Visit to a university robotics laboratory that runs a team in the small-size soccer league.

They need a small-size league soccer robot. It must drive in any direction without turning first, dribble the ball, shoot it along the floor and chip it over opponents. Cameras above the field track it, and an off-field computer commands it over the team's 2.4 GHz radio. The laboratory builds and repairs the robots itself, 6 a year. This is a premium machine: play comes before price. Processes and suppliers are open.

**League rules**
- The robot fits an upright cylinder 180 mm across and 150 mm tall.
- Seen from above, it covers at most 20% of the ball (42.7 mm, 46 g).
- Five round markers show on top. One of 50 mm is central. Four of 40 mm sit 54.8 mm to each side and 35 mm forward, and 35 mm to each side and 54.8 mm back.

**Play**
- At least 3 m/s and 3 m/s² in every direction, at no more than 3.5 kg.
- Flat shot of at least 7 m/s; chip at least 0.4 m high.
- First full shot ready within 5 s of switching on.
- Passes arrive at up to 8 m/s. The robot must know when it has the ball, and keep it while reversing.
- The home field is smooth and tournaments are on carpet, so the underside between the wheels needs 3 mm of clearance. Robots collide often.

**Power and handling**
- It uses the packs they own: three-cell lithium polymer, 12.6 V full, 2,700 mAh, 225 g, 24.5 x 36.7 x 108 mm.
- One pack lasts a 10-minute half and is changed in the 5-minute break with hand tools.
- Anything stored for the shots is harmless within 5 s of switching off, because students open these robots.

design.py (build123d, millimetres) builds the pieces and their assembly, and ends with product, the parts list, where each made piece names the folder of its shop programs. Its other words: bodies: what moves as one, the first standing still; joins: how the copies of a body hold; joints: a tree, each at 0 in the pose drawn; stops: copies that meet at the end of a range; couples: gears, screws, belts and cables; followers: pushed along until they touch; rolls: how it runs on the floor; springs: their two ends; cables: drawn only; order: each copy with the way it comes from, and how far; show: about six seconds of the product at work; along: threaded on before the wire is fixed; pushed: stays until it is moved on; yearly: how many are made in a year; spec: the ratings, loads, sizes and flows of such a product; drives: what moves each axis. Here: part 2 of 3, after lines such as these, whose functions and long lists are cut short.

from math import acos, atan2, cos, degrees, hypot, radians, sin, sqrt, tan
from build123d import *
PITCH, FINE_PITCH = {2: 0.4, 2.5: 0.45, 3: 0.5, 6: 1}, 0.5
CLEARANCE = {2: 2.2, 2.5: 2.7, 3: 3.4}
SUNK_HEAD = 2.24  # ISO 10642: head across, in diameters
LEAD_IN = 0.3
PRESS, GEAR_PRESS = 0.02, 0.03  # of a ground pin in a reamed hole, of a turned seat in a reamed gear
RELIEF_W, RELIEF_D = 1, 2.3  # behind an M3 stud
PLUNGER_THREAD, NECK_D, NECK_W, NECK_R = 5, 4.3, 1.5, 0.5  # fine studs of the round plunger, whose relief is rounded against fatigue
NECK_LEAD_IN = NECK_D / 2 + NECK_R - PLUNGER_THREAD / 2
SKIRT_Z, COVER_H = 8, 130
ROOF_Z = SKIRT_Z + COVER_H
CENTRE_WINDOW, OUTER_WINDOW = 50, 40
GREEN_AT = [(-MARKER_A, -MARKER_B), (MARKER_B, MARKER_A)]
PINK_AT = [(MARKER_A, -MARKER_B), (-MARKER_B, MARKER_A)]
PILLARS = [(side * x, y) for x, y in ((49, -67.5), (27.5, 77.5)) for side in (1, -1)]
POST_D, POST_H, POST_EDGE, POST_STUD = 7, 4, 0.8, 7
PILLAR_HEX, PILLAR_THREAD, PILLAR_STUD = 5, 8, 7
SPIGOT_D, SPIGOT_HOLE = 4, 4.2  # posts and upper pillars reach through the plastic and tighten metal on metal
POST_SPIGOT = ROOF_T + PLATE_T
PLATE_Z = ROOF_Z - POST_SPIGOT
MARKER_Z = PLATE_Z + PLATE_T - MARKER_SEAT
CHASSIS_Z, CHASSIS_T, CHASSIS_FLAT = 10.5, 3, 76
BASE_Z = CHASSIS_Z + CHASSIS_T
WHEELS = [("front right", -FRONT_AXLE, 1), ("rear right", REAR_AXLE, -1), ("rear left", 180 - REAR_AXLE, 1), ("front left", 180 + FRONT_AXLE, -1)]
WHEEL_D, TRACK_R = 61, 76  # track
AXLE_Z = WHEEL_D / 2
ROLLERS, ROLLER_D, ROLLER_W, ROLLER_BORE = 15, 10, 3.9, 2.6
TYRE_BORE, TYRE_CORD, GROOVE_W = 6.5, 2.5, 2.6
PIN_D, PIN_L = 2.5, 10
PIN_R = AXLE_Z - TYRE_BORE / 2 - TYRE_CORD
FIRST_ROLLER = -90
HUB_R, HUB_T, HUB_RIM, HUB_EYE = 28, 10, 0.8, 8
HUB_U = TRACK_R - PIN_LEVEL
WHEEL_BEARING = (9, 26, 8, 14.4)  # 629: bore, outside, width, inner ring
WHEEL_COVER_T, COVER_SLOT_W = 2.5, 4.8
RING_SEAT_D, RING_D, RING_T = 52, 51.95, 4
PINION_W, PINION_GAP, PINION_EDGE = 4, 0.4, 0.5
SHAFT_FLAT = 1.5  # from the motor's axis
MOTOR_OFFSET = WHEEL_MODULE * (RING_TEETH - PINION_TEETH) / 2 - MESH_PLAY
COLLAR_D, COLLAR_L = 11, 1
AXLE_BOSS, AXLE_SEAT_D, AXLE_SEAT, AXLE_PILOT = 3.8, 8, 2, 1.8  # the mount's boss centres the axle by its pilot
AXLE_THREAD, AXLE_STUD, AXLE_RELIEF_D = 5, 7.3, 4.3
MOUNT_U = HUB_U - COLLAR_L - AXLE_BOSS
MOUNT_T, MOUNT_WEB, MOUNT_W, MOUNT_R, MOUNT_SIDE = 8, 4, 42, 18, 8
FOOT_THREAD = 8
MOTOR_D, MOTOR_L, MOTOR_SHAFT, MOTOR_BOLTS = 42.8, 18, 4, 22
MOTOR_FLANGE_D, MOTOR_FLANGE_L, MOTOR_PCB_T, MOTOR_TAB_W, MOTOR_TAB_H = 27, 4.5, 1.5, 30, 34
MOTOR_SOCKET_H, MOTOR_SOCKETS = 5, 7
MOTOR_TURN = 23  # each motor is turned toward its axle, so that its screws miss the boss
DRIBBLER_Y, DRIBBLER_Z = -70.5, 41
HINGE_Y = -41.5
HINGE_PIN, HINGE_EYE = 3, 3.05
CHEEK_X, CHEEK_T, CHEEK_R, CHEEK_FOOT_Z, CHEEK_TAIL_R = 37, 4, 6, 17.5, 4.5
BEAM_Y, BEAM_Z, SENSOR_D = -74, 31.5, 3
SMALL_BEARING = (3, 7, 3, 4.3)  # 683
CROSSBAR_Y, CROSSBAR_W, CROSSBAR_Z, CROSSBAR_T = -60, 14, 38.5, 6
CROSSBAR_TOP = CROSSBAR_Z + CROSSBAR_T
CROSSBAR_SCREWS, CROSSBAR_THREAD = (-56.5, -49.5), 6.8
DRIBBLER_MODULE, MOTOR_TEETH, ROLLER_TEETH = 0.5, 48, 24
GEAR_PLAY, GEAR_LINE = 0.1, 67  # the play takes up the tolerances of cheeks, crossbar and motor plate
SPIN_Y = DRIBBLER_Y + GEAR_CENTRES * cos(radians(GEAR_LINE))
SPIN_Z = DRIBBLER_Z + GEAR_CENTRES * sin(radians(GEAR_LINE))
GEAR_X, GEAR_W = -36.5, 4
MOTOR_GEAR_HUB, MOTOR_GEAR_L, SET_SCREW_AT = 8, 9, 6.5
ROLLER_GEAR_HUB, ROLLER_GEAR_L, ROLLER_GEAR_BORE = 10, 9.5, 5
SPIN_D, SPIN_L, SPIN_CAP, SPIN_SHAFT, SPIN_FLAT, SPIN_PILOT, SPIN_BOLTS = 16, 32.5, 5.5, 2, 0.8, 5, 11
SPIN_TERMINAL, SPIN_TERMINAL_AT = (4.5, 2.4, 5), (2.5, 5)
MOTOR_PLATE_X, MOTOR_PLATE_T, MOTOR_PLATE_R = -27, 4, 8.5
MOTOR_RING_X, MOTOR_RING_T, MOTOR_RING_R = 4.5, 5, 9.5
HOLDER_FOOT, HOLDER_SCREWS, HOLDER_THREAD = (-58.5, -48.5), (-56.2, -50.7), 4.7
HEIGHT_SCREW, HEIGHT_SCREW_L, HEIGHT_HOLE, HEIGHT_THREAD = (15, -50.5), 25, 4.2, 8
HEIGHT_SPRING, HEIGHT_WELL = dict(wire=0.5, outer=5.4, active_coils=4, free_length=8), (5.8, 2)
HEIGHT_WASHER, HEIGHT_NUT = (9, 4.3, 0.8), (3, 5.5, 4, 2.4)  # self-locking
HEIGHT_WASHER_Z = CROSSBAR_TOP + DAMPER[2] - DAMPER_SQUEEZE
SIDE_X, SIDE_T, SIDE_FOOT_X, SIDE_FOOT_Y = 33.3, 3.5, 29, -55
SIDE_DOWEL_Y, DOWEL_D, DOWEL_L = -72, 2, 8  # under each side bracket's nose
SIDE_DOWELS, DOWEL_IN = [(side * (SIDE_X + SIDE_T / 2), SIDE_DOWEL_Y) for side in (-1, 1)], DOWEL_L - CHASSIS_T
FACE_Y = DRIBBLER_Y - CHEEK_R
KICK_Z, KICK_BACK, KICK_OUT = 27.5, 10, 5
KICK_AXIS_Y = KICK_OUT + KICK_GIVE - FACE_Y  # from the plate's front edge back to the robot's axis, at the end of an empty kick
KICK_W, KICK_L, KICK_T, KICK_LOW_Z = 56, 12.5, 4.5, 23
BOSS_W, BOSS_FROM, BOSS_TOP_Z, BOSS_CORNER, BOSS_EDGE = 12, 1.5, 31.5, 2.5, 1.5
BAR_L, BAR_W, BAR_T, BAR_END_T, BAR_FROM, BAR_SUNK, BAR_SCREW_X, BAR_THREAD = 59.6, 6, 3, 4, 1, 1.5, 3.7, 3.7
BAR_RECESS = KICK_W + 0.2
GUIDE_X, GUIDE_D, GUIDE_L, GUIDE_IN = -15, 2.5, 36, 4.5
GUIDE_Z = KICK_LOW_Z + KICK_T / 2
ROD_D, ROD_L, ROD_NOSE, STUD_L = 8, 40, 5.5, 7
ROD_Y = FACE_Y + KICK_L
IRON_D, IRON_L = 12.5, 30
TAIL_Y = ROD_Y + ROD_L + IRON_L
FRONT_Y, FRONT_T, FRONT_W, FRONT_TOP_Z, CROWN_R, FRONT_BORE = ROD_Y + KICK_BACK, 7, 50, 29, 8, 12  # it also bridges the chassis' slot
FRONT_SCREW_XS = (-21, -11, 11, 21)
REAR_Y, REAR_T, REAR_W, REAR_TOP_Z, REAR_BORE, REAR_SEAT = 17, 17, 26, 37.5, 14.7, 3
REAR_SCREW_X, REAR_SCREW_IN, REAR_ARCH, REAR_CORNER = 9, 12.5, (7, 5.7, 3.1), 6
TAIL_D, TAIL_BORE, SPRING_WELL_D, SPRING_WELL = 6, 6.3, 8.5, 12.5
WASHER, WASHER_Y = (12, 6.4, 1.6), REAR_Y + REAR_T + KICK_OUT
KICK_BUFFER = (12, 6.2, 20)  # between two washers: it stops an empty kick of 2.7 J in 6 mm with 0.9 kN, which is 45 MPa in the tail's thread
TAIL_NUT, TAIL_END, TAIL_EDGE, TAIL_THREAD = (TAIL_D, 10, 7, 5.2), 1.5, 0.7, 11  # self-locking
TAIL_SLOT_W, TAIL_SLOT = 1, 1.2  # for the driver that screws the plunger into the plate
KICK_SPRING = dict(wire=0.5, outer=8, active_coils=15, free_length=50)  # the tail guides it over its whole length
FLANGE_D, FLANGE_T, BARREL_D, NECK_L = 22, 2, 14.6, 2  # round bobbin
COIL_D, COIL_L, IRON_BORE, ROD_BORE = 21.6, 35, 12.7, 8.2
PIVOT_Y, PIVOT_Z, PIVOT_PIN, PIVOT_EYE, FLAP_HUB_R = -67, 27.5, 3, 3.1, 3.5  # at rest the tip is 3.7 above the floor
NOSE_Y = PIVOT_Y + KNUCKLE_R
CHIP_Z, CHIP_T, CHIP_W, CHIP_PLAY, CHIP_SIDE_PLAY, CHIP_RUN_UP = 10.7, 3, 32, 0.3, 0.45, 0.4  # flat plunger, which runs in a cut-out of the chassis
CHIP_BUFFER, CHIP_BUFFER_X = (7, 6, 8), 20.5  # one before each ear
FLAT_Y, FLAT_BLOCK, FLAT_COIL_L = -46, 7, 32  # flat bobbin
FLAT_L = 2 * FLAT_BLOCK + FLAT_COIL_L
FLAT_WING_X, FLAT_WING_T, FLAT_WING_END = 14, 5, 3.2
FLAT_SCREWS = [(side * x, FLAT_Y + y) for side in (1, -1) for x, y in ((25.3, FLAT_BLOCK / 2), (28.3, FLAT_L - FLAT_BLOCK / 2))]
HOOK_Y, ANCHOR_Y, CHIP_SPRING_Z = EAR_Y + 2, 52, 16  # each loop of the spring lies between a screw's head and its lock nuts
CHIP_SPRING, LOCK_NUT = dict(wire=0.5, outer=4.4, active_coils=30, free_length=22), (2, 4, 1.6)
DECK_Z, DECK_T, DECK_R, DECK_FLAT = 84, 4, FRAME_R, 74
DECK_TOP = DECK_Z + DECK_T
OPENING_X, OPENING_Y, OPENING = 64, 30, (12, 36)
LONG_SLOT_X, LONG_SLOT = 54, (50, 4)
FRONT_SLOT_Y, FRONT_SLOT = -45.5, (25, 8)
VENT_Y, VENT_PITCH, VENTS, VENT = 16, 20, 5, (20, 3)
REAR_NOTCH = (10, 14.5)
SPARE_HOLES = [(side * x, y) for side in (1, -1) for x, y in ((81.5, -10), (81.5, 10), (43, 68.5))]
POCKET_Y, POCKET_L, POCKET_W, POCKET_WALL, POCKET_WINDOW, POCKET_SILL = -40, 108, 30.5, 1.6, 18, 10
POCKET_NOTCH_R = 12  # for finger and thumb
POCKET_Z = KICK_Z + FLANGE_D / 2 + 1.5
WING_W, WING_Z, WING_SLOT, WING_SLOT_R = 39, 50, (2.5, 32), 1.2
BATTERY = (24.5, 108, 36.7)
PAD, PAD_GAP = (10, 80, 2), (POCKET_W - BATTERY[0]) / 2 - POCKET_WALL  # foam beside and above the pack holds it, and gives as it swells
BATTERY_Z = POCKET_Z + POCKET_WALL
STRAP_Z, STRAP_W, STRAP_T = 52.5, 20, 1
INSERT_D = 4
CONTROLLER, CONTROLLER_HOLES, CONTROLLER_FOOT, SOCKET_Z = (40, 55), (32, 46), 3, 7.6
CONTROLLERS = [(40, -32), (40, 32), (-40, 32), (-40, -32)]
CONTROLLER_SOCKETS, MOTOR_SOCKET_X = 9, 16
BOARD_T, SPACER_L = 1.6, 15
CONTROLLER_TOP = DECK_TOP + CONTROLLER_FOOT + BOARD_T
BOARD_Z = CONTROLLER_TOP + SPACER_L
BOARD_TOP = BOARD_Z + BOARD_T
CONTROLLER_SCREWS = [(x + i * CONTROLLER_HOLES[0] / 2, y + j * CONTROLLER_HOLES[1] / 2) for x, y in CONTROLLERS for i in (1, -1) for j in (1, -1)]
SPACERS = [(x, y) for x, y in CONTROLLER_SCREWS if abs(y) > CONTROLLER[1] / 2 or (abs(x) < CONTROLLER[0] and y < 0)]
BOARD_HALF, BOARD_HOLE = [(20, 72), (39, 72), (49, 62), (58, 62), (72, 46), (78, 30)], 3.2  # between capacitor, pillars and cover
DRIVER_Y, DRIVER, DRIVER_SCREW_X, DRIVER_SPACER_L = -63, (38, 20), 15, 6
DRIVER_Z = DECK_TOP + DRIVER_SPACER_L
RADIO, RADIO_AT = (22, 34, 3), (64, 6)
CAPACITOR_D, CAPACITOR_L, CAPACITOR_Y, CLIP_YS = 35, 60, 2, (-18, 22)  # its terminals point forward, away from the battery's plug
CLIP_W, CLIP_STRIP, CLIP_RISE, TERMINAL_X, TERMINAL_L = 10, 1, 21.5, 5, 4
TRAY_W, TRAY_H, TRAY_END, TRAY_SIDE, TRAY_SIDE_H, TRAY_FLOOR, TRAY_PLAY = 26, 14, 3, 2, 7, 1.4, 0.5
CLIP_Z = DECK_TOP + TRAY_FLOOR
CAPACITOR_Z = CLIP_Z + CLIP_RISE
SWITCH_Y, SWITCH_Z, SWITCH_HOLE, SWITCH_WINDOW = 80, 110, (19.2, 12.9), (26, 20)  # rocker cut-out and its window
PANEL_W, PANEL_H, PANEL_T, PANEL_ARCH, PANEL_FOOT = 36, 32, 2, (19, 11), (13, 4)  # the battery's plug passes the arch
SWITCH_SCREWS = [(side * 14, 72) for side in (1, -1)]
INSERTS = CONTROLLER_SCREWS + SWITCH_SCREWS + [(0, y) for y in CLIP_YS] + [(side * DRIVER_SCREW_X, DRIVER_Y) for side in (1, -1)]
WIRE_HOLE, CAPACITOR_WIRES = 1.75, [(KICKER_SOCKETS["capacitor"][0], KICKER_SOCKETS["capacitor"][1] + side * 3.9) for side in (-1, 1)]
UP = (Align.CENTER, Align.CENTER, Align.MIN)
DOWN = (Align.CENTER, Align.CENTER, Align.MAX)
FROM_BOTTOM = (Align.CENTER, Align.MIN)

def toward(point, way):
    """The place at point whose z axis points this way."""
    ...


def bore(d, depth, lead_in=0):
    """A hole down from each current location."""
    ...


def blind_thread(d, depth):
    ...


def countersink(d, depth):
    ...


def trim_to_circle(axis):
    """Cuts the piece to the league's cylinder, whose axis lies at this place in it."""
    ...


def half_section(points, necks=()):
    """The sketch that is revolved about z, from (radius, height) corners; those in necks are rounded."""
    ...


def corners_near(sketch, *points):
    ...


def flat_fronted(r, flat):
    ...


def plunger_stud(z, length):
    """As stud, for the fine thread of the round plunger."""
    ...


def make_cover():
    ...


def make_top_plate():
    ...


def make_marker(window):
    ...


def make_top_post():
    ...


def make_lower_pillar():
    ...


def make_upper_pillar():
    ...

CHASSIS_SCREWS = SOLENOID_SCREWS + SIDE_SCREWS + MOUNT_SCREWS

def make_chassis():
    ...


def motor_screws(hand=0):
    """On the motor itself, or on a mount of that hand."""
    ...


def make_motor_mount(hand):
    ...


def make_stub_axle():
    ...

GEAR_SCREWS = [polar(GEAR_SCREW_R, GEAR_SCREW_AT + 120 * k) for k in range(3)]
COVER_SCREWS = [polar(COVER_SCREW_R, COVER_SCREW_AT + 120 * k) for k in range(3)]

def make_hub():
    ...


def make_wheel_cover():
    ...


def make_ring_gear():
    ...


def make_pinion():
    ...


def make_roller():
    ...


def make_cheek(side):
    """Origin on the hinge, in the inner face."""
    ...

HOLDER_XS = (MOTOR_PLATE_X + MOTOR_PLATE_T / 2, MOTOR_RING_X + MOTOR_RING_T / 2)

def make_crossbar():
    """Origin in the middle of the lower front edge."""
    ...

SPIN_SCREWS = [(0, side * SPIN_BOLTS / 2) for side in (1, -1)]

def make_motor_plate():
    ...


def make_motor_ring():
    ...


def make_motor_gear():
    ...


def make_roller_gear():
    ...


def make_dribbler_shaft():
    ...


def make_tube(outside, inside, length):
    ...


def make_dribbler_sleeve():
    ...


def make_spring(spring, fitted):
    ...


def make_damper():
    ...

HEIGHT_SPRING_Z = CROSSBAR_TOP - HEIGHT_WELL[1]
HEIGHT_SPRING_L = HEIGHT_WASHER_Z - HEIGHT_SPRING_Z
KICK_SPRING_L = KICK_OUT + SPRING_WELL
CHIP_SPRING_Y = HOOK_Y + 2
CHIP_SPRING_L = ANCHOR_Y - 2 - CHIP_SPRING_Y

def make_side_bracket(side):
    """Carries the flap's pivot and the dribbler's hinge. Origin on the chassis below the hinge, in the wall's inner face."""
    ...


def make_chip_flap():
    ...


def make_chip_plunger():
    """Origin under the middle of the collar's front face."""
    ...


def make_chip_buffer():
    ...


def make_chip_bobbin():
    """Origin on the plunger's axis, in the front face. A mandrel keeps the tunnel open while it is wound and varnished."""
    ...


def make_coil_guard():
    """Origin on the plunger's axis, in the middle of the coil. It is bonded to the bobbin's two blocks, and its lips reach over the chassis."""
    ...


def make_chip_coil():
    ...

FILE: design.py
# ================================================================ flat kicker
def make_front_bracket():
    """Origin on the kicker's axis, in the rear face; z points forward."""
    foot, top = BASE_Z - KICK_Z, FRONT_TOP_Z - KICK_Z
    with BuildPart() as bracket:
        with BuildSketch() as outline:
            with Locations((0, foot)):
                Rectangle(FRONT_W, top - foot, align=FROM_BOTTOM)
            Circle(CROWN_R)
            fillet(corners_near(outline, (CROWN_R, top), (-CROWN_R, top)), 2.1)
        extrude(amount=FRONT_T)
        with Locations(Rot(180, 0, 0)):
            bore(FRONT_BORE, FRONT_T, LEAD_IN)
        with Locations((GUIDE_X, GUIDE_Z - KICK_Z, FRONT_T)):
            bore(GUIDE_D + 0.2, FRONT_T, LEAD_IN)
        with Locations(*[toward((x, foot, FRONT_T / 2), (0, -1, 0)) for x in FRONT_SCREW_XS]):
            blind_thread(3, FOOT_THREAD)
        with Locations(toward((HEIGHT_SCREW[0], top, FRONT_Y + FRONT_T - HEIGHT_SCREW[1]), (0, 1, 0))):
            blind_thread(3, HEIGHT_THREAD)
    return bracket.part


def make_rear_bracket():
    """Origin on the kicker's axis, in the front face; z points forward."""
    foot = BASE_Z - KICK_Z
    with BuildPart() as bracket:
        with BuildSketch() as outline:
            with Locations((0, foot)):
                Rectangle(REAR_W, REAR_TOP_Z - BASE_Z, align=FROM_BOTTOM)
            fillet(outline.vertices().group_by(Axis.Y)[-1], REAR_CORNER)
            with Locations((0, foot)):  # the way for the chip spring
                RectangleRounded(REAR_ARCH[0], 2 * REAR_ARCH[1], REAR_ARCH[2], mode=Mode.SUBTRACT)
        extrude(amount=-REAR_T)
        bore(REAR_BORE, REAR_SEAT, LEAD_IN)
        bore(TAIL_BORE, REAR_T)
        with Locations(toward((0, 0, -REAR_T), (0, 0, -1))):
            bore(SPRING_WELL_D, SPRING_WELL, LEAD_IN)
        with Locations(*[toward((side * REAR_SCREW_X, foot, -REAR_SCREW_IN), (0, -1, 0)) for side in (1, -1)]):
            blind_thread(3, FOOT_THREAD)
    return bracket.part


BOBBIN_L = REAR_Y - FRONT_Y - FRONT_T
COIL_FROM = NECK_L + FLANGE_T
BOBBIN_END = BOBBIN_L + REAR_SEAT
IRON_BORE_L = BOBBIN_END - COIL_FROM
BOBBIN_NOSE = [((FRONT_BORE - 0.08) / 2 - 0.5, -FRONT_T + 0.2), ((FRONT_BORE - 0.08) / 2, 0.7 - FRONT_T), ((FRONT_BORE - 0.08) / 2, 0),
               (CROWN_R, 0), (CROWN_R, NECK_L), (FLANGE_D / 2, NECK_L)]
BOBBIN_TAIL = [(BARREL_D / 2 - LEAD_IN, BOBBIN_END), (BARREL_D / 2, BOBBIN_END - LEAD_IN),
               (BARREL_D / 2, COIL_FROM + COIL_L + FLANGE_T), (FLANGE_D / 2, COIL_FROM + COIL_L + FLANGE_T)]


def make_kicker_bobbin():
    """Origin in the face that bears on the front bracket; z points rearward."""
    barrel = [(FLANGE_D / 2, COIL_FROM), (BARREL_D / 2, COIL_FROM), (BARREL_D / 2, COIL_FROM + COIL_L), (FLANGE_D / 2, COIL_FROM + COIL_L)]
    with BuildPart() as bobbin:
        revolve(half_section([(ROD_BORE / 2, BOBBIN_NOSE[0][1]), *BOBBIN_NOSE, *barrel, *BOBBIN_TAIL[::-1], (ROD_BORE / 2, BOBBIN_END)]), Axis.Z)
        with Locations((0, 0, BOBBIN_END)):
            bore(IRON_BORE, IRON_BORE_L)
    return bobbin.part


def make_kicker_rod():
    nose, rear = plunger_stud(0, -ROD_NOSE), plunger_stud(ROD_L, STUD_L)
    with BuildPart() as rod:
        revolve(half_section([*nose[::-1], (ROD_D / 2, 0), (ROD_D / 2, ROD_L), *rear], [nose[0], rear[0]]), Axis.Z)
    return rod.part


def plunger_thread(depth):
    bore(PLUNGER_THREAD, depth, NECK_LEAD_IN)
    bore(PLUNGER_THREAD - FINE_PITCH, depth + 2 * FINE_PITCH)


CORE_THREAD, PLATE_THREAD = STUD_L + 0.8, ROD_NOSE + 0.8


def make_kicker_core():
    with BuildPart() as core:
        Cylinder(IRON_D / 2, IRON_L, align=UP)
        chamfer(core.edges().filter_by(GeomType.CIRCLE), 0.5)
        with Locations((0, 0, IRON_L), Rot(180, 0, 0)):
            plunger_thread(CORE_THREAD)
    return core.part


TAIL_NUT_Y = WASHER_Y + 2 * WASHER[2] + KICK_BUFFER[2]
TAIL_L = TAIL_NUT_Y + TAIL_NUT[2] + TAIL_END - TAIL_Y


def make_kicker_tail():
    r, front = TAIL_D / 2, plunger_stud(0, -STUD_L)
    with BuildPart() as tail:
        revolve(half_section([*front[::-1], (r, 0), (r, TAIL_L - TAIL_EDGE), (r - TAIL_EDGE, TAIL_L), (0, TAIL_L)], front[:1]), Axis.Z)
        with Locations((0, 0, TAIL_L)):
            Box(TAIL_D, TAIL_SLOT_W, TAIL_SLOT, align=DOWN, mode=Mode.SUBTRACT)
    return tail.part


def make_kicker_buffer():
    return make_tube(*KICK_BUFFER)


BAR_SCREWS = [(side * BAR_SCREW_X, BAR_FROM + BAR_W / 2) for side in (1, -1)]


def boss_outline():
    """It runs on past the plate's rear face, where the rod's shoulder bears."""
    with BuildSketch() as outline:
        with Locations((0, KICK_L)):
            RectangleRounded(BOSS_W, 2 * (KICK_L - BOSS_FROM), BOSS_CORNER)
    return outline.sketch


def make_kicker_plate():
    """Origin in the middle of the lower front edge."""
    with BuildPart() as plate:
        extrude(boss_outline(), BOSS_TOP_Z - KICK_LOW_Z)
        fillet(plate.edges().group_by(Axis.Z)[-1], BOSS_EDGE)
        split(bisect_by=Plane.XZ.offset(-KICK_L))
        Box(KICK_W, KICK_L, KICK_T, align=(Align.CENTER, Align.MIN, Align.MIN))
        trim_to_circle(Pos(0, KICK_AXIS_Y, 0))
        with Locations((0, BAR_FROM + BAR_W / 2)):
            Box(KICK_W, BAR_W + 0.1, BAR_SUNK, align=UP, mode=Mode.SUBTRACT)
        with Locations(*[toward((x, y, BAR_SUNK), (0, 0, -1)) for x, y in BAR_SCREWS]):
            blind_thread(2, BAR_THREAD)
        with Locations(toward((0, KICK_L, KICK_Z - KICK_LOW_Z), (0, 1, 0))):
            plunger_thread(PLATE_THREAD)
        with Locations(toward((GUIDE_X, KICK_L, KICK_T / 2), (0, 1, 0))):
            bore(GUIDE_D - PRESS, GUIDE_IN)
            bore(GUIDE_D - 0.1, GUIDE_IN + 0.5)
    return plate.part


def make_kicker_bar():
    with BuildPart() as bar:
        Box(BAR_L, BAR_W, BAR_END_T, align=UP)
        with Locations((0, 0, BAR_T)):  # its ends stand up beside the plate
            Box(BAR_RECESS, BAR_W, BAR_END_T, align=UP, mode=Mode.SUBTRACT)
        with Locations(*[toward((x, 0, 0), (0, 0, -1)) for x, _ in BAR_SCREWS]):
            countersink(2, BAR_T)
        trim_to_circle(Pos(0, KICK_AXIS_Y - BAR_FROM - BAR_W / 2, 0))
    return bar.part


# ================================================================ deck and boards
def make_deck():
    """Origin in the middle of the underside; the battery's pocket hangs beneath."""
    depth = DECK_Z - POCKET_Z
    with BuildPart() as deck:
        with BuildSketch():
            add(flat_fronted(DECK_R, DECK_FLAT))
            with GridLocations(2 * OPENING_X, 2 * OPENING_Y, 2, 2):
                RectangleRounded(*OPENING, 5, mode=Mode.SUBTRACT)
            with GridLocations(2 * LONG_SLOT_X, 0, 2, 1):
                SlotOverall(*LONG_SLOT, mode=Mode.SUBTRACT)
            with Locations((0, FRONT_SLOT_Y)):
                SlotOverall(*FRONT_SLOT, mode=Mode.SUBTRACT)
            with Locations((0, DECK_R)):
                Rectangle(*REAR_NOTCH, align=(Align.CENTER, Align.MAX), mode=Mode.SUBTRACT)
            with Locations(*PILLARS):
                Circle(SPIGOT_HOLE / 2, mode=Mode.SUBTRACT)
            with Locations(*SPARE_HOLES):
                Circle(CLEARANCE[3] / 2, mode=Mode.SUBTRACT)
            with Locations(*INSERTS, HEIGHT_SCREW):
                Circle(INSERT_D / 2, mode=Mode.SUBTRACT)
        extrude(amount=DECK_T)
        with Locations((0, POCKET_Y)):
            Box(POCKET_W, POCKET_L, depth, align=(Align.CENTER, Align.MIN, Align.MAX))
            Box(WING_W, POCKET_WALL, DECK_Z - WING_Z, align=(Align.CENTER, Align.MIN, Align.MAX))
            Box(POCKET_WINDOW, POCKET_WALL, depth - POCKET_WALL - POCKET_SILL, align=(Align.CENTER, Align.MIN, Align.MAX), mode=Mode.SUBTRACT)
        with Locations((0, POCKET_Y + POCKET_WALL, BATTERY_Z - DECK_Z)):  # its ceiling keeps the inserts off the battery
            Box(POCKET_W - 2 * POCKET_WALL, POCKET_L, BATTERY[2] + PAD_GAP, align=(Align.CENTER, Align.MIN, Align.MIN), mode=Mode.SUBTRACT)
        with Locations(*[(0, y) for y in CLIP_YS]):
            bore(CLEARANCE[3], POCKET_WALL / 2)
        with BuildSketch(Plane.XZ.offset(-POCKET_Y)) as slots:
            with GridLocations(POCKET_W + WING_SLOT[0], 0, 2, 1):
                Rectangle(*WING_SLOT, align=(Align.CENTER, Align.MAX))
            fillet(slots.vertices().group_by(Axis.Y)[0], WING_SLOT_R)
        extrude(amount=-POCKET_WALL, mode=Mode.SUBTRACT)
        with Locations((0, POCKET_Y + POCKET_L, -depth / 2)):
            Cylinder(POCKET_NOTCH_R, POCKET_W, rotation=(0, 90, 0), mode=Mode.SUBTRACT)
        with BuildSketch(Plane.XY.offset(DECK_T)):
            with Locations((0, VENT_Y)):
                with GridLocations(0, VENT_PITCH, 1, VENTS):
                    Rectangle(*VENT)
        extrude(amount=-DECK_T - depth, mode=Mode.SUBTRACT)
    return deck.part


def make_battery_pad():
    with BuildPart() as pad:
        Box(*PAD, align=UP)
    return pad.part


def make_capacitor_tray():
    """Lies under the two clips; its end walls stop the can in a collision. Origin under the can's middle."""
    inside, clips = CAPACITOR_L + 2 * TRAY_PLAY, [(0, y - CAPACITOR_Y) for y in CLIP_YS]
    with BuildPart() as tray:
        Box(TRAY_W, inside + 2 * TRAY_END, TRAY_H, align=UP)
        with Locations((0, 0, TRAY_SIDE_H)):
            Box(TRAY_W, inside, TRAY_H, align=UP, mode=Mode.SUBTRACT)
        Box(TRAY_W - 2 * TRAY_SIDE, inside, TRAY_H, align=UP, mode=Mode.SUBTRACT)
        with BuildSketch():
            with Locations(*clips):
                Rectangle(TRAY_W, CLIP_W)
                Circle(CLEARANCE[3] / 2, mode=Mode.SUBTRACT)
        extrude(amount=TRAY_FLOOR)
    return tray.part


def make_switch_bracket():
    """Origin on the deck, in the middle of the panel's outer face."""
    with BuildPart() as bracket:
        Box(PANEL_W, PANEL_T, PANEL_H, align=(Align.CENTER, Align.MAX, Align.MIN))
        Box(PANEL_W, *PANEL_FOOT, align=(Align.CENTER, Align.MAX, Align.MIN))
        Box(PANEL_ARCH[0], PANEL_FOOT[0], PANEL_ARCH[1], align=(Align.CENTER, Align.MAX, Align.MIN), mode=Mode.SUBTRACT)
        with Locations((0, 0, SWITCH_Z - DECK_TOP)):
            Box(SWITCH_HOLE[0], PANEL_T, SWITCH_HOLE[1], align=(Align.CENTER, Align.MAX, Align.CENTER), mode=Mode.SUBTRACT)
        with Locations(*[(x, y - SWITCH_Y, PANEL_FOOT[1]) for x, y in SWITCH_SCREWS]):
            bore(CLEARANCE[3], PANEL_FOOT[1])
    return bracket.part


def board_corners(side):
    return [(side * x, y) for x, y in BOARD_HALF + [(x, -y) for x, y in BOARD_HALF[::-1]]]


def make_side_board(side):
    """Origin on the robot's axis."""
    with BuildPart() as board:
        with BuildSketch():
            Polygon(*board_corners(side)[::-side], align=None)
            with Locations(*[(x, y) for x, y in SPACERS if x * side > 0]):
                Circle(BOARD_HOLE / 2, mode=Mode.SUBTRACT)
        extrude(amount=BOARD_T)
    return board.part


def make_main_board():
    return make_side_board(1)


def make_kicker_board():
    with BuildPart() as board:
        add(make_side_board(-1))
        with Locations(*[(x, y, BOARD_T) for x, y in CAPACITOR_WIRES]):
            bore(WIRE_HOLE, BOARD_T)
    return board.part


def make_dribbler_board():
    with BuildPart() as board:
        Box(*DRIVER, BOARD_T, align=UP)
        with Locations(*[(side * DRIVER_SCREW_X, 0, BOARD_T) for side in (1, -1)]):
            bore(BOARD_HOLE, BOARD_T)
    return board.part


# ================================================================ bought parts
def hex_socket(z, across, depth):
    with BuildSketch(Plane.XY.offset(z)) as socket:
        RegularPolygon(across / 2, 6, major_radius=False)
    return extrude(socket.sketch, depth, dir=(0, 0, -1), mode=Mode.SUBTRACT)


def make_screw(d, length, head, key=0, socket=0):
    with BuildPart() as screw:
        revolve(half_section([(0, -length), (0.38 * d, -length), (d / 2, 0.12 * d - length), *head, (0, head[-1][1])]), Axis.Z)
        if key:
            hex_socket(head[-1][1], key, socket)
    return screw.part


def make_cap_screw(d, length):
    r, key = {2: (1.9, 1.5), 3: (2.75, 2.5)}[d]
    return make_screw(d, length, [(d / 2, 0), (r, 0), (r, 0.9 * d), (r - 0.08 * d, d)], key, 0.55 * d)


def make_sunk_screw(d, length):
    return make_screw(d, length, [(d / 2, (d - SUNK_HEAD * d) / 2), (SUNK_HEAD * d / 2, 0)], {2: 1.3, 2.5: 1.5, 3: 2}[d], 0.44 * d)


def make_button_screw(length):
    return make_screw(3, length, [(1.5, 0), (2.85, 0), (2.85, 0.25), (2.6, 0.66), (1.3, 1.65)], 2, 1)


def make_set_screw(d, length):
    return make_screw(d, length, [(d / 2, 0)], 0.9, 1.2)


def make_pan_screw(d, length):
    r, head = {2: 2, 3: 2.8}[d], 0.8 * d
    with BuildPart() as screw:
        add(make_screw(d, length, [(d / 2, 0), (r, 0), (r, 0.45 * head), (0.86 * r, 0.8 * head), (0.57 * r, head)]))
        with Locations((0, 0, head), Location((0, 0, head), 90)):
            Box(d, d / 4, 0.55 * head, align=DOWN, mode=Mode.SUBTRACT)
    return screw.part


def make_nut(d, across, height):
    with BuildPart() as nut:
        with BuildSketch():
            RegularPolygon(across / 2, 6, major_radius=False)
            Circle(d / 2, mode=Mode.SUBTRACT)
        extrude(amount=height)
    return nut.part


def make_locking_nut(d, across, height, hexagon):
    """With its nylon ring away from z = 0."""
    r = across / 2
    with BuildPart() as nut:
        add(make_nut(d, across, height))
        revolve(half_section([(0, 0), (r, 0), (1.2 * r, 0.12 * r), (1.2 * r, hexagon), (0.94 * r, hexagon), (0.8 * r, height), (0, height)]), Axis.Z, mode=Mode.INTERSECT)
    return nut.part


def make_dowel(d, length):
    with BuildPart() as dowel:
        Cylinder(d / 2, length, align=UP)
        chamfer(dowel.edges().filter_by(GeomType.CIRCLE), d / 10)
    return dowel.part


def make_insert():
    with BuildPart() as insert:
        Cylinder(INSERT_D / 2, 4, align=DOWN)
        bore(3, 4)
    return insert.part


def make_tyre():
    with BuildPart() as tyre:
        Torus((TYRE_BORE + TYRE_CORD) / 2, TYRE_CORD / 2)
    return tyre.part


def make_inner_ring(bearing):
    return make_tube(bearing[3], bearing[0], bearing[2])


def make_outer_ring(bearing):
    return make_tube(bearing[1], bearing[3] + 0.1, bearing[2])


def make_drive_stator():
    """Flange, sensor board with its two sockets, and winding. Origin in the mounting face."""
    board = -MOTOR_FLANGE_L - MOTOR_PCB_T
    with BuildPart() as stator:
        Cylinder(MOTOR_FLANGE_D / 2, MOTOR_FLANGE_L, align=DOWN)
        with BuildSketch(Plane.XY.offset(board)):
            Circle(MOTOR_D / 2)
            Rectangle(MOTOR_TAB_W, MOTOR_TAB_H, align=FROM_BOTTOM)
        extrude(amount=MOTOR_PCB_T)
        with Locations(*[(side * MOTOR_SOCKETS, MOTOR_TAB_H, board) for side in (1, -1)]):
            Box(12, 8, MOTOR_SOCKET_H, align=(Align.CENTER, Align.MAX, Align.MAX))
        with Locations((0, 0, board)):
            Cylinder(MOTOR_D / 2 - 3, 8.5, align=DOWN)
        bore(MOTOR_SHAFT + 0.05, MOTOR_L)
        with Locations(*motor_screws()):
            bore(3, 5)
    return stator.part


SHAFT_OUT = MOUNT_WEB + AXLE_BOSS + COLLAR_L - PINION_GAP


def make_drive_rotor():
    r, rim = MOTOR_D / 2, -MOTOR_FLANGE_L - MOTOR_PCB_T - 0.5
    with BuildPart() as rotor:
        revolve(half_section([(0, SHAFT_OUT), (MOTOR_SHAFT / 2 - LEAD_IN, SHAFT_OUT), (MOTOR_SHAFT / 2, SHAFT_OUT - LEAD_IN), (MOTOR_SHAFT / 2, 3 - MOTOR_L),
                              (r - 2.5, 3 - MOTOR_L), (r - 2.5, rim), (r, rim), (r, 2 - MOTOR_L), (r - 2, -MOTOR_L), (0, -MOTOR_L)]), Axis.Z)
        with Locations((SHAFT_FLAT, 0, SHAFT_OUT)):
            Box(MOTOR_SHAFT, MOTOR_SHAFT, PINION_W, align=(Align.MIN, Align.CENTER, Align.MAX), mode=Mode.SUBTRACT)
    return rotor.part


SPIN_X = MOTOR_PLATE_X + MOTOR_PLATE_T
SPIN_INSIDE = 25


def make_dribbler_motor():
    """Origin in the mounting face; z points to the tail."""
    with BuildPart() as motor:
        Cylinder(SPIN_D / 2, SPIN_L, align=UP)
        Cylinder(SPIN_D / 2 - 0.2, SPIN_L + SPIN_CAP, align=UP)
        fillet(motor.edges().sort_by(Axis.Z)[-1], 1)
        Cylinder(SPIN_PILOT / 2 - 0.02, 1, align=DOWN)
        with Locations((*SPIN_TERMINAL_AT, SPIN_L + SPIN_CAP - 1)):
            Box(*SPIN_TERMINAL, align=UP)
        with Locations(toward((0, 0, -1), (0, 0, -1))):
            bore(SPIN_SHAFT + 0.04, SPIN_INSIDE + 1.1)
        with Locations(*[toward((x, y, 0), (0, 0, -1)) for x, y in SPIN_SCREWS]):
            bore(2, 3)
    return motor.part


def make_dribbler_rotor():
    out = SPIN_X - GEAR_X
    with BuildPart() as rotor:
        with Locations((0, 0, -out)):
            Cylinder(SPIN_SHAFT / 2 - 0.005, out + SPIN_INSIDE, align=UP)
        with Locations((SPIN_FLAT, 0, -out)):
            Box(1, SPIN_SHAFT, MOTOR_GEAR_L, align=(Align.MIN, Align.CENTER, Align.MIN), mode=Mode.SUBTRACT)
    return rotor.part


def make_sensor():
    """A 3 mm lamp or phototransistor with its legs cropped. Origin on top of the flange; it looks along +z."""
    r = SENSOR_D / 2 - 0.05
    with BuildPart() as sensor:
        Cylinder(r, CHEEK_T - 0.1, align=UP)
        fillet(sensor.edges().sort_by(Axis.Z)[-1], r - 0.2)
        Cylinder(1.9, 0.8, align=DOWN)
        with Locations((0, 1, -0.8), (0, -1, -0.8)):
            Box(0.5, 0.5, 0.8, align=DOWN)
    return sensor.part


def make_block(size, edge):
    with BuildPart() as block:
        Box(*size, align=UP)
        fillet(block.edges().filter_by(Axis.Y), edge)
    return block.part


def make_strap():
    with BuildPart() as strap:
        with BuildSketch():
            inside = (POCKET_W + 0.6, POCKET_WALL + BATTERY[1])
            RectangleRounded(inside[0] + 2 * STRAP_T, inside[1] + 2 * STRAP_T, STRAP_T)
            Rectangle(*inside, mode=Mode.SUBTRACT)
        extrude(amount=STRAP_W)
    return strap.part

def make_controller():
    """On four feet; the two motor sockets face +x, the socket for supply and commands -x."""
    top = CONTROLLER_FOOT + BOARD_T
    with BuildPart() as controller:
        with GridLocations(*CONTROLLER_HOLES, 2, 2):
            Cylinder(3, CONTROLLER_FOOT, align=UP)
        with Locations((0, 0, CONTROLLER_FOOT)):
            Box(*CONTROLLER, BOARD_T, align=UP)
        with Locations((0, 0, top)):
            Box(20, 44, 3, align=UP)
            with GridLocations(0, 12, 1, 3):
                Box(10, 10, 9, align=UP)
            with Locations((MOTOR_SOCKET_X - 4, CONTROLLER_SOCKETS), (MOTOR_SOCKET_X - 4, -CONTROLLER_SOCKETS), (4 - CONTROLLER[0] / 2, 0)):
                Box(8, 13, 6, align=UP)
            with GridLocations(*CONTROLLER_HOLES, 2, 2):
                bore(BOARD_HOLE, top)
    return controller.part


SPACER_STUD, SPACER_THREAD = 8, 5


def make_spacer(length, stud_length):
    with BuildPart() as spacer:
        with BuildSketch():
            RegularPolygon(2.5, 6, major_radius=False)
        extrude(amount=length)
        Cylinder(1.5, stud_length, align=DOWN)
        with Locations((0, 0, length)):
            bore(3, SPACER_THREAD)
    return spacer.part


def make_capacitor():
    with BuildPart() as capacitor:
        Cylinder(CAPACITOR_D / 2, CAPACITOR_L, align=UP)
        fillet(capacitor.edges().filter_by(GeomType.CIRCLE), 1.5)
        with Locations((TERMINAL_X, 0, CAPACITOR_L), (-TERMINAL_X, 0, CAPACITOR_L)):
            Box(0.8, 3, TERMINAL_L, align=UP)
    return capacitor.part


def make_capacitor_clip():
    """Origin under the middle of the foot."""
    r, rise, strip = CAPACITOR_D / 2, CLIP_RISE, CLIP_STRIP
    with BuildPart() as clip:
        with BuildSketch(Plane.XZ):
            with Locations((0, rise)):
                Circle(r + strip)
            Rectangle(12, rise, align=FROM_BOTTOM)
            with Locations((0, rise)):
                Circle(r, mode=Mode.SUBTRACT)
            with Locations((0, strip)):
                Rectangle(12 - 2 * strip, rise, align=FROM_BOTTOM, mode=Mode.SUBTRACT)
            with Locations((0, rise + 9)):
                Rectangle(2 * CAPACITOR_D, r, align=FROM_BOTTOM, mode=Mode.SUBTRACT)
        extrude(amount=CLIP_W / 2, both=True)
        with Locations((0, 0, strip)):
            bore(BOARD_HOLE, strip)
    return clip.part


def make_rocker():
    with BuildPart() as rocker:
        Box(21, 15, 2, align=UP)
        Box(19, 12.7, 11, align=DOWN)
        with Locations((3.5, 0, -11), (-3.5, 0, -11)):
            Box(0.8, 4.8, 6.1, align=DOWN)
        with BuildSketch(Plane.XZ):
            Polygon((-8.3, 2), (8.3, 2), (8.3, 5.1), (-8.3, 3.1), align=None)
        extrude(amount=5, both=True)
    return rocker.part


# ================================================================ places
def crosswise(x, y, z):
    """A side plate's place: its x points rearward, its y up, its z along +x."""
    return Pos(x, y, z) * Plane.YZ.location


def rearward(y, z, x=0):
    return Pos(x, y, z) * Rot(-90, 0, 0)


def from_below(x, y, z):
    return Pos(x, y, z) * Rot(180, 0, 0)


def on_axle(bearing, out, across=0):
    return Rot(0, 0, bearing) * crosswise(out, across, AXLE_Z)


def roller_place(bearing, k):
    """Its z runs along the roller's pin."""
    return on_axle(bearing, TRACK_R) * Rot(0, 0, FIRST_ROLLER + k * 360 / ROLLERS) * Pos(PIN_R, 0, 0) * Rot(-90, 0, 0)


HUBS = [on_axle(bearing, HUB_U) for _, bearing, _ in WHEELS]
MOUNTS = [on_axle(bearing, MOUNT_U, hand * MOTOR_OFFSET) for _, bearing, hand in WHEELS]
MOTORS = [mount * Pos(0, 0, -MOUNT_WEB) for mount in MOUNTS]
STATORS = [motor * Rot(0, 0, hand * MOTOR_TURN) for motor, (_, _, hand) in zip(MOTORS, WHEELS)]
ROLLER_PLACES = [roller_place(bearing, k) for _, bearing, _ in WHEELS for k in range(ROLLERS)]
MOTOR_GEAR_TURN = Rot(0, 0, GEAR_LINE + 180 / MOTOR_TEETH)
MOTOR_GEAR_PLACE = crosswise(GEAR_X, SPIN_Y, SPIN_Z) * MOTOR_GEAR_TURN
BATTERY_Y = POCKET_Y + POCKET_WALL + BATTERY[1] / 2
SIDES = (-1, 1)
PAD_Y = POCKET_Y + (POCKET_L - POCKET_NOTCH_R) / 2
PADS = [Pos(side * (BATTERY[0] / 2 + PAD_GAP), PAD_Y, BATTERY_Z + BATTERY[2] / 2) * Rot(0, -side * 90, 0) for side in SIDES] + [from_below(0, PAD_Y, BATTERY_Z + BATTERY[2] + PAD_GAP)]

if __name__ == "__main__":
    sunk_3x10, sunk_3x8, cap_3x8, button_3x6 = make_sunk_screw(3, 10), make_sunk_screw(3, 8), make_cap_screw(3, 8), make_button_screw(6)
    pan_3x8, pan_3x6, sunk_25x10 = make_pan_screw(3, 8), make_pan_screw(3, 6), make_sunk_screw(2.5, 10)
    sunk_2x10, sunk_2x6 = make_sunk_screw(2, 10), make_sunk_screw(2, 6)
    mounts, stator = {h: make_motor_mount(h) for h in SIDES}, make_drive_stator()
    rotor, pinion, axle, hub, ring_gear, wheel_cover = make_drive_rotor(), make_pinion(), make_stub_axle(), make_hub(), make_ring_gear(), make_wheel_cover()
    wheel_inner, wheel_outer = make_inner_ring(WHEEL_BEARING), make_outer_ring(WHEEL_BEARING)
    small_inner, small_outer = make_inner_ring(SMALL_BEARING), make_outer_ring(SMALL_BEARING)
    roller, tyre, roller_pin = make_roller(), make_tyre(), make_dowel(PIN_D, PIN_L)
    pivot_pin, hinge_pin, dowel = make_dowel(PIVOT_PIN, 8), make_dowel(HINGE_PIN, 12), make_dowel(DOWEL_D, DOWEL_L)
    lower_pillar, upper_pillar, post, marker = make_lower_pillar(), make_upper_pillar(), make_top_post(), make_marker(OUTER_WINDOW)
    insert, controller, clip, pad = make_insert(), make_controller(), make_capacitor_clip(), make_battery_pad()
    board_spacer, driver_spacer = make_spacer(SPACER_L, SPACER_STUD), make_spacer(DRIVER_SPACER_L, 4)
    button_3x10, nut, washer, chip_buffer = make_button_screw(10), make_nut(*LOCK_NUT), make_tube(*WASHER), make_chip_buffer()
    small_seats = [toward((side * CHEEK_X, DRIBBLER_Y, DRIBBLER_Z), (side, 0, 0)) for side in SIDES]

    assembly = Compound(children=[
        Pos(0, 0, CHASSIS_Z) * make_chassis(),  # Chassis-1
        *[from_below(x, y, CHASSIS_Z) * sunk_3x10 for x, y in CHASSIS_SCREWS],  # Chassis screw

        *[place * mounts[1] for place in MOUNTS[0::2]],  # Motor mount A
        *[place * mounts[-1] for place in MOUNTS[1::2]],  # Motor mount B
        *[place * stator for place in STATORS],  # Drive motor
        *[place * rotor for place in MOTORS],  # Drive rotor
        *[place * Pos(0, 0, SHAFT_OUT - PINION_W) * pinion for place in MOTORS],  # Pinion
        *[place * Pos(x, y) * sunk_3x8 for place, (_, _, hand) in zip(MOUNTS, WHEELS) for x, y in motor_screws(hand)],  # Motor screw
        *[place * Pos(0, 0, -COLLAR_L) * axle for place in HUBS],  # Stub axle
        *[place * wheel_inner for place in HUBS],  # Wheel bearing inner
        *[place * wheel_outer for place in HUBS],  # Wheel bearing outer
        *[place * hub for place in HUBS],  # Hub
        *[place * ring_gear for place in HUBS],  # Ring gear
        *[place * from_below(x, y, -RING_T) * sunk_3x8 for place in HUBS for x, y in GEAR_SCREWS],  # Gear screw
        *[place * Pos(0, 0, -PIN_L / 2) * roller_pin for place in ROLLER_PLACES],  # Roller pin
        *[place * roller for place in ROLLER_PLACES],  # Roller
        *[place * tyre for place in ROLLER_PLACES],  # Tyre
        *[place * Pos(0, 0, HUB_T) * wheel_cover for place in HUBS],  # Wheel cover
        *[place * Pos(x, y, HUB_T + WHEEL_COVER_T) * pan_3x8 for place in HUBS for x, y in COVER_SCREWS],  # Wheel screw

        Pos(0, FLAT_Y, CHIP_Z) * make_chip_bobbin(),  # Chip bobbin-1
        Pos(0, FLAT_Y + FLAT_BLOCK, CHIP_Z) * make_chip_coil(),  # Chip coil-1
        Pos(0, FLAT_Y + FLAT_L / 2, CHIP_Z) * make_coil_guard(),  # Coil guard-1
        *[Pos(x, y, BASE_Z + FLAT_WING_T) * cap_3x8 for x, y in FLAT_SCREWS],  # Bobbin screw
        Pos(0, NOSE_Y, CHIP_Z - CHIP_T / 2) * make_chip_plunger(),  # Chip plunger-1
        *[rearward(FLAT_Y + FLAT_L, CHIP_Z, side * CHIP_BUFFER_X) * chip_buffer for side in SIDES],  # Chip buffer
        Pos(0, HOOK_Y, CHIP_Z - CHIP_T / 2 + 8) * make_pan_screw(2, 8),  # Hook screw-1
        Pos(0, ANCHOR_Y, CHASSIS_Z + 6) * make_pan_screw(2, 6),  # Anchor screw-1
        Pos(0, HOOK_Y, CHIP_Z + CHIP_T / 2) * nut,  # Lock nut-1
        Pos(0, HOOK_Y, CHIP_Z + CHIP_T / 2 + LOCK_NUT[2]) * nut,  # Lock nut-2
        Pos(0, ANCHOR_Y, BASE_Z) * nut,  # Lock nut-3
        rearward(CHIP_SPRING_Y, CHIP_SPRING_Z) * make_spring(CHIP_SPRING, CHIP_SPRING_L),  # Chip spring-1
        crosswise(0, PIVOT_Y, PIVOT_Z) * make_chip_flap(),  # Chip flap-1
        crosswise(-SIDE_X, HINGE_Y, BASE_Z) * make_side_bracket(-1),  # Left bracket-1
        crosswise(SIDE_X, HINGE_Y, BASE_Z) * make_side_bracket(1),  # Right bracket-1
        *[Pos(x, y, CHASSIS_Z) * dowel for x, y in SIDE_DOWELS],  # Bracket dowel
        *[toward((side * (SIDE_X + SIDE_T), PIVOT_Y, PIVOT_Z), (-side, 0, 0)) * pivot_pin for side in SIDES],  # Pivot pin

        Pos(0, FRONT_Y + FRONT_T, KICK_Z) * Plane.XZ.location * make_front_bracket(),  # Front bracket-1
        Pos(0, REAR_Y, KICK_Z) * Plane.XZ.location * make_rear_bracket(),  # Rear bracket-1
        rearward(FRONT_Y + FRONT_T, KICK_Z) * make_kicker_bobbin(),  # Kicker bobbin-1
        rearward(FRONT_Y + FRONT_T + COIL_FROM, KICK_Z) * make_tube(COIL_D, BARREL_D, COIL_L),  # Kicker coil-1
        rearward(ROD_Y, KICK_Z) * make_kicker_rod(),  # Kicker rod-1
        rearward(ROD_Y + ROD_L, KICK_Z) * make_kicker_core(),  # Kicker core-1
        rearward(TAIL_Y, KICK_Z) * make_kicker_tail(),  # Kicker tail-1
        rearward(WASHER_Y - KICK_SPRING_L, KICK_Z) * make_spring(KICK_SPRING, KICK_SPRING_L),  # Kicker spring-1
        rearward(WASHER_Y, KICK_Z) * washer,  # Tail washer-1
        rearward(WASHER_Y + WASHER[2], KICK_Z) * make_kicker_buffer(),  # Kicker buffer-1
        rearward(TAIL_NUT_Y - WASHER[2], KICK_Z) * washer,  # Tail washer-2
        rearward(TAIL_NUT_Y, KICK_Z) * make_locking_nut(*TAIL_NUT),  # Tail nut-1
        Pos(0, FACE_Y, KICK_LOW_Z) * make_kicker_plate(),  # Kicker plate-1
        Pos(0, FACE_Y + BAR_FROM + BAR_W / 2, KICK_LOW_Z + BAR_SUNK - BAR_T) * make_kicker_bar(),  # Kicker bar-1
        *[from_below(x, FACE_Y + y, KICK_LOW_Z + BAR_SUNK - BAR_T) * sunk_2x6 for x, y in BAR_SCREWS],  # Bar screw
        rearward(FACE_Y + KICK_L - GUIDE_IN, GUIDE_Z, GUIDE_X) * make_dowel(GUIDE_D, GUIDE_L),  # Guide pin-1

        crosswise(-CHEEK_X, HINGE_Y, DRIBBLER_Z) * make_cheek(-1),  # Left cheek-1
        crosswise(CHEEK_X, HINGE_Y, DRIBBLER_Z) * make_cheek(1),  # Right cheek-1
        Pos(0, CROSSBAR_Y, CROSSBAR_Z) * make_crossbar(),  # Crossbar-1
        *[toward((side * (CHEEK_X + CHEEK_T), y, CROSSBAR_Z + CROSSBAR_T / 2), (side, 0, 0)) * sunk_25x10 for side in SIDES for y in CROSSBAR_SCREWS],  # Cheek screw
        *[place * small_inner for place in small_seats],  # Roller bearing inner
        *[place * small_outer for place in small_seats],  # Roller bearing outer
        crosswise(0, DRIBBLER_Y, DRIBBLER_Z) * make_dribbler_shaft(),  # Dribbler shaft-1
        crosswise(GEAR_X + ROLLER_GEAR_L, DRIBBLER_Y, DRIBBLER_Z) * make_dribbler_sleeve(),  # Dribbler sleeve-1
        crosswise(GEAR_X, DRIBBLER_Y, DRIBBLER_Z) * Rot(0, 0, GEAR_LINE) * make_roller_gear(),  # Roller gear-1
        crosswise(MOTOR_PLATE_X, SPIN_Y, SPIN_Z) * make_motor_plate(),  # Motor plate-1
        crosswise(MOTOR_RING_X, SPIN_Y, SPIN_Z) * make_motor_ring(),  # Motor ring-1
        *[from_below(x, y, CROSSBAR_Z) * sunk_2x10 for x in HOLDER_XS for y in HOLDER_SCREWS],  # Holder screw
        crosswise(SPIN_X, SPIN_Y, SPIN_Z) * make_dribbler_motor(),  # Dribbler motor-1
        crosswise(SPIN_X, SPIN_Y, SPIN_Z) * MOTOR_GEAR_TURN * make_dribbler_rotor(),  # Dribbler rotor-1
        *[crosswise(MOTOR_PLATE_X, SPIN_Y, SPIN_Z) * from_below(x, y, 0) * sunk_2x6 for x, y in SPIN_SCREWS],  # Face screw
        MOTOR_GEAR_PLACE * make_motor_gear(),  # Motor gear-1
        MOTOR_GEAR_PLACE * toward((SPIN_FLAT + 3, 0, SET_SCREW_AT), (1, 0, 0)) * make_set_screw(2, 3),  # Set screw-1
        toward((CHEEK_X + CHEEK_T, BEAM_Y, BEAM_Z), (-1, 0, 0)) * make_sensor(),  # Barrier LED-1
        toward((-CHEEK_X - CHEEK_T, BEAM_Y, BEAM_Z), (1, 0, 0)) * make_sensor(),  # Phototransistor-1
        *[toward((side * (CHEEK_X + CHEEK_T), HINGE_Y, DRIBBLER_Z), (-side, 0, 0)) * hinge_pin for side in SIDES],  # Hinge pin
        Pos(*HEIGHT_SCREW, HEIGHT_SPRING_Z) * make_spring(HEIGHT_SPRING, HEIGHT_SPRING_L),  # Height spring-1
        Pos(*HEIGHT_SCREW, CROSSBAR_TOP) * make_damper(),  # Damper-1
        Pos(*HEIGHT_SCREW, HEIGHT_WASHER_Z) * make_tube(*HEIGHT_WASHER),  # Height washer-1
        from_below(*HEIGHT_SCREW, CROSSBAR_Z) * make_locking_nut(*HEIGHT_NUT),  # Height nut-1
        Pos(*HEIGHT_SCREW, HEIGHT_WASHER_Z + HEIGHT_WASHER[2]) * make_button_screw(HEIGHT_SCREW_L),  # Height screw-1

        *[Pos(x, y, BASE_Z) * lower_pillar for x, y in PILLARS],  # Lower pillar
        *[from_below(x, y, CHASSIS_Z) * button_3x10 for x, y in PILLARS],  # Pillar screw
        Pos(0, 0, DECK_Z) * make_deck(),  # Deck-1
        *[Pos(x, y, DECK_TOP) * insert for x, y in INSERTS],  # Insert
        *[place * pad for place in PADS],  # Battery pad
        Pos(0, BATTERY_Y, BATTERY_Z) * make_block(BATTERY, 2),  # Battery-1
        Pos(0, BATTERY_Y - POCKET_WALL / 2, STRAP_Z) * make_strap(),  # Battery strap-1
        *[Pos(x, y, DECK_TOP) * Rot(0, 0, 0 if x > 0 else 180) * controller for x, y in CONTROLLERS],  # Wheel controller
        *[Pos(x, y, CONTROLLER_TOP) * cap_3x8 for x, y in CONTROLLER_SCREWS if (x, y) not in SPACERS],  # Controller screw
        *[Pos(x, y, CONTROLLER_TOP) * board_spacer for x, y in SPACERS],  # Board spacer
        Pos(0, CAPACITOR_Y, DECK_TOP) * make_capacitor_tray(),  # Capacitor tray-1
        *[Pos(0, y, CLIP_Z) * clip for y in CLIP_YS],  # Capacitor clip
        *[Pos(0, y, CLIP_Z + CLIP_STRIP) * button_3x6 for y in CLIP_YS],  # Clip screw
        Pos(0, CAPACITOR_Y + CAPACITOR_L / 2, CAPACITOR_Z) * Plane.XZ.location * make_capacitor(),  # Capacitor-1
        Pos(0, 0, BOARD_Z) * make_main_board(),  # Main board-1
        Pos(*RADIO_AT, BOARD_TOP) * make_block(RADIO, 0.3),  # Radio module-1
        Pos(0, 0, BOARD_Z) * make_kicker_board(),  # Kicker board-1
        *[Pos(side * DRIVER_SCREW_X, DRIVER_Y, DECK_TOP) * driver_spacer for side in SIDES],  # Driver spacer
        Pos(0, DRIVER_Y, DRIVER_Z) * make_dribbler_board(),  # Dribbler board-1
        *[Pos(x, y, BOARD_TOP) * pan_3x6 for x, y in SPACERS],  # Board screw
        *[Pos(side * DRIVER_SCREW_X, DRIVER_Y, DRIVER_Z + BOARD_T) * pan_3x6 for side in SIDES],  # Driver screw
        Pos(0, SWITCH_Y, DECK_TOP) * make_switch_bracket(),  # Switch bracket-1
        *[Pos(x, y, DECK_TOP + PANEL_FOOT[1]) * cap_3x8 for x, y in SWITCH_SCREWS],  # Switch screw
        rearward(SWITCH_Y, SWITCH_Z) * make_rocker(),  # Main switch-1

        *[Pos(x, y, DECK_TOP) * upper_pillar for x, y in PILLARS],  # Upper pillar
        Pos(0, 0, PLATE_Z) * make_top_plate(),  # Top plate-1
        Pos(0, 0, MARKER_Z) * make_marker(CENTRE_WINDOW),  # Team marker-1
        *[Pos(x, y, MARKER_Z) * marker for x, y in GREEN_AT],  # Green marker
        *[Pos(x, y, MARKER_Z) * marker for x, y in PINK_AT],  # Pink marker
        Pos(0, 0, SKIRT_Z) * make_cover(),  # Cover-1
        *[Pos(x, y, ROOF_Z) * post for x, y in PILLARS],  # Top post
    ])


# ================================================================ the product
def made(folder, material, finish, **more):
    return {"folder": folder, "material": material, "finish": finish, **more}


def thread(d, start, end, male=False, pitch=None):
    return {"male": male, "d": d, "pitch": pitch or PITCH[d], "from": list(start), "to": list(end)}


def along_z(d, start, end, male=False, pitch=None):
    return thread(d, (0, 0, start), (0, 0, end), male, pitch)


def fine(start, end, male=False):
    return along_z(PLUNGER_THREAD, start, end, male, FINE_PITCH)


def copies(name, count, first=1):
    return [f"{name}-{k}" for k in range(first, first + count)]


def spot(place):
    return [round(v, 4) for v in place.position]


def way(place, sign=1):
    return [round(sign * v, 6) for v in place.z_axis.direction]


def put(names, come_from=None, travel=30, **more):
    step = {"put": [names] if isinstance(names, str) else names, **more}
    return {**step, "from": list(come_from), "travel": travel} if come_from else step


def group(name, *steps):
    return {"group": name, "steps": list(steps)}


AL_6061, AL_7075, BRASS, STEEL = "aluminium 6061-T6", "aluminium 7075-T6", "brass C360", "free-cutting steel 11SMnPb30"
RED, BLACK, BLACK_PAINT = "#b5282d anodised aluminium", "#0c0c0e anodised aluminium", "#0c0c0e paint"
DRIVE_MOTOR = "flat brushless motor 43 mm 12 V 30 W with Hall sensors and 2048-pulse encoder"
DRIBBLER_MOTOR = "sensorless brushless motor 16 mm 12 V 15 W"

pieces = {
    "Cover": made("cover", "PETG", "#353238 plastic"),
    "Top plate": made("top_plate", "PETG", "black plastic"),
    "Team marker": made("team_marker", "PET", "#39407f plastic"),
    "Green marker": made("outer_marker", "PET", "#4fb053 plastic"),
    "Pink marker": made("outer_marker", "PET", "#d04672 plastic"),
    "Top post": made("top_post", "stainless steel 303", "stainless steel", threads=[along_z(3, -POST_SPIGOT - RELIEF_W, -POST_SPIGOT - POST_STUD, True)]),
    "Upper pillar": made("upper_pillar", BRASS, "brass",
                         threads=[along_z(3, -DECK_T - RELIEF_W, -DECK_T - PILLAR_STUD, True), along_z(3, PLATE_Z - DECK_TOP, PLATE_Z - DECK_TOP - PILLAR_THREAD)]),
    "Lower pillar": made("lower_pillar", BRASS, "brass", threads=[along_z(3, 0, PILLAR_THREAD), along_z(3, DECK_Z - BASE_Z, DECK_Z - BASE_Z - PILLAR_THREAD)]),
    "Chassis": made("chassis", "titanium grade 2", BLACK_PAINT),
    **{f"Motor mount {letter}": made(f"motor_mount_{letter.lower()}", AL_7075, "aluminium",
                                     threads=[thread(AXLE_THREAD, (-hand * MOTOR_OFFSET, 0, AXLE_BOSS - AXLE_SEAT), (-hand * MOTOR_OFFSET, 0, -MOUNT_WEB), pitch=FINE_PITCH)])
       for letter, hand in (("A", 1), ("B", -1))},
    "Stub axle": made("stub_axle", "steel C45", "blackened steel", threads=[along_z(AXLE_THREAD, -AXLE_PILOT - RELIEF_W, -AXLE_STUD, True, FINE_PITCH)]),
    "Hub": made("hub", AL_6061, RED),
    "Ring gear": made("ring_gear", BRASS, "brass"),
    "Pinion": made("pinion", BRASS, "brass"),
    "Roller": made("roller", AL_6061, "anodised aluminium"),
    "Wheel cover": made("wheel_cover", AL_6061, "anodised aluminium"),
    "Chip bobbin": made("chip_bobbin", "PA12", "white plastic"),
    "Coil guard": made("coil_guard", "PA12", "white plastic"),
    "Chip plunger": made("chip_plunger", "mild steel S235", "blackened steel"),
    "Chip buffer": made("chip_buffer", "rubber FKM", "black rubber"),  # 90 Shore A
    "Chip spring": made("chip_spring", "spring steel", "steel"),
    "Chip flap": made("chip_flap", AL_7075, BLACK),
    "Left bracket": made("left_bracket", AL_6061, "aluminium"),
    "Right bracket": made("right_bracket", AL_6061, "aluminium"),
    "Front bracket": made("front_bracket", "mild steel S235", "blackened steel"),
    "Rear bracket": made("rear_bracket", "mild steel S235", "blackened steel"),
    "Kicker bobbin": made("kicker_bobbin", "acetal (POM)", "black plastic"),
    "Kicker rod": made("kicker_rod", AL_7075, "aluminium", threads=[fine(-NECK_W, -ROD_NOSE, True), fine(ROD_L + NECK_W, ROD_L + STUD_L, True)]),
    "Kicker core": made("kicker_core", STEEL, "blackened steel", threads=[fine(0, CORE_THREAD), fine(IRON_L, IRON_L - CORE_THREAD)]),
    "Kicker tail": made("kicker_tail", AL_7075, "aluminium", threads=[fine(-NECK_W, -STUD_L, True), along_z(TAIL_D, TAIL_L, TAIL_L - TAIL_THREAD, True)]),
    "Kicker buffer": made("kicker_buffer", "rubber FKM", "black rubber"),  # 90 Shore A; it gives back only a tenth of the blow, which spares the rear stop
    "Kicker spring": made("kicker_spring", "spring steel", "steel"),
    "Kicker plate": made("kicker_plate", AL_7075, RED,
                         threads=[thread(PLUNGER_THREAD, (0, KICK_L, KICK_Z - KICK_LOW_Z), (0, KICK_L - PLATE_THREAD, KICK_Z - KICK_LOW_Z), pitch=FINE_PITCH)]),
    "Kicker bar": made("kicker_bar", BRASS, "brass"),
    "Left cheek": made("left_cheek", AL_6061, RED),
    "Right cheek": made("right_cheek", AL_6061, "anodised aluminium"),
    "Crossbar": made("crossbar", AL_6061, RED),
    "Dribbler shaft": made("dribbler_shaft", AL_7075, "aluminium"),
    "Dribbler sleeve": made("dribbler_sleeve", "rubber NBR", "#2b2b2d rubber"),
    "Roller gear": made("roller_gear", BRASS, "brass"),
    "Motor gear": made("motor_gear", BRASS, "brass"),
    "Motor plate": made("motor_plate", AL_6061, "aluminium"),
    "Motor ring": made("motor_ring", AL_6061, "aluminium"),
    "Height spring": made("height_spring", "spring steel", "steel"),
    "Damper": made("damper", "foam", "black rubber"),  # microcellular polyurethane
    "Deck": made("deck", "PETG", "white plastic"),
    "Battery pad": made("battery_pad", "foam", "black rubber"),
    "Capacitor tray": made("capacitor_tray", "PETG", "white plastic"),
    "Switch bracket": made("switch_bracket", "PETG", "white plastic"),
    "Main board": made("main_board", "FR4", "green plastic"),
    "Kicker board": made("kicker_board", "FR4", "green plastic"),
    "Dribbler board": made("dribbler_board", "FR4", "green plastic"),

    "Drive motor": {"bought": DRIVE_MOTOR, "material": "steel", "finish": "steel", "grams": 62, "threads": [thread(3, (x, y, 0), (x, y, -5)) for x, y in motor_screws()]},
    "Drive rotor": {"bought": DRIVE_MOTOR, "material": "steel", "finish": "steel", "grams": 38},
    "Dribbler motor": {"bought": DRIBBLER_MOTOR, "material": "steel", "finish": BLACK_PAINT, "grams": 33, "threads": [thread(2, (x, y, 0), (x, y, 3)) for x, y in SPIN_SCREWS]},
    "Dribbler rotor": {"bought": DRIBBLER_MOTOR, "material": "steel", "finish": "steel", "grams": 1},
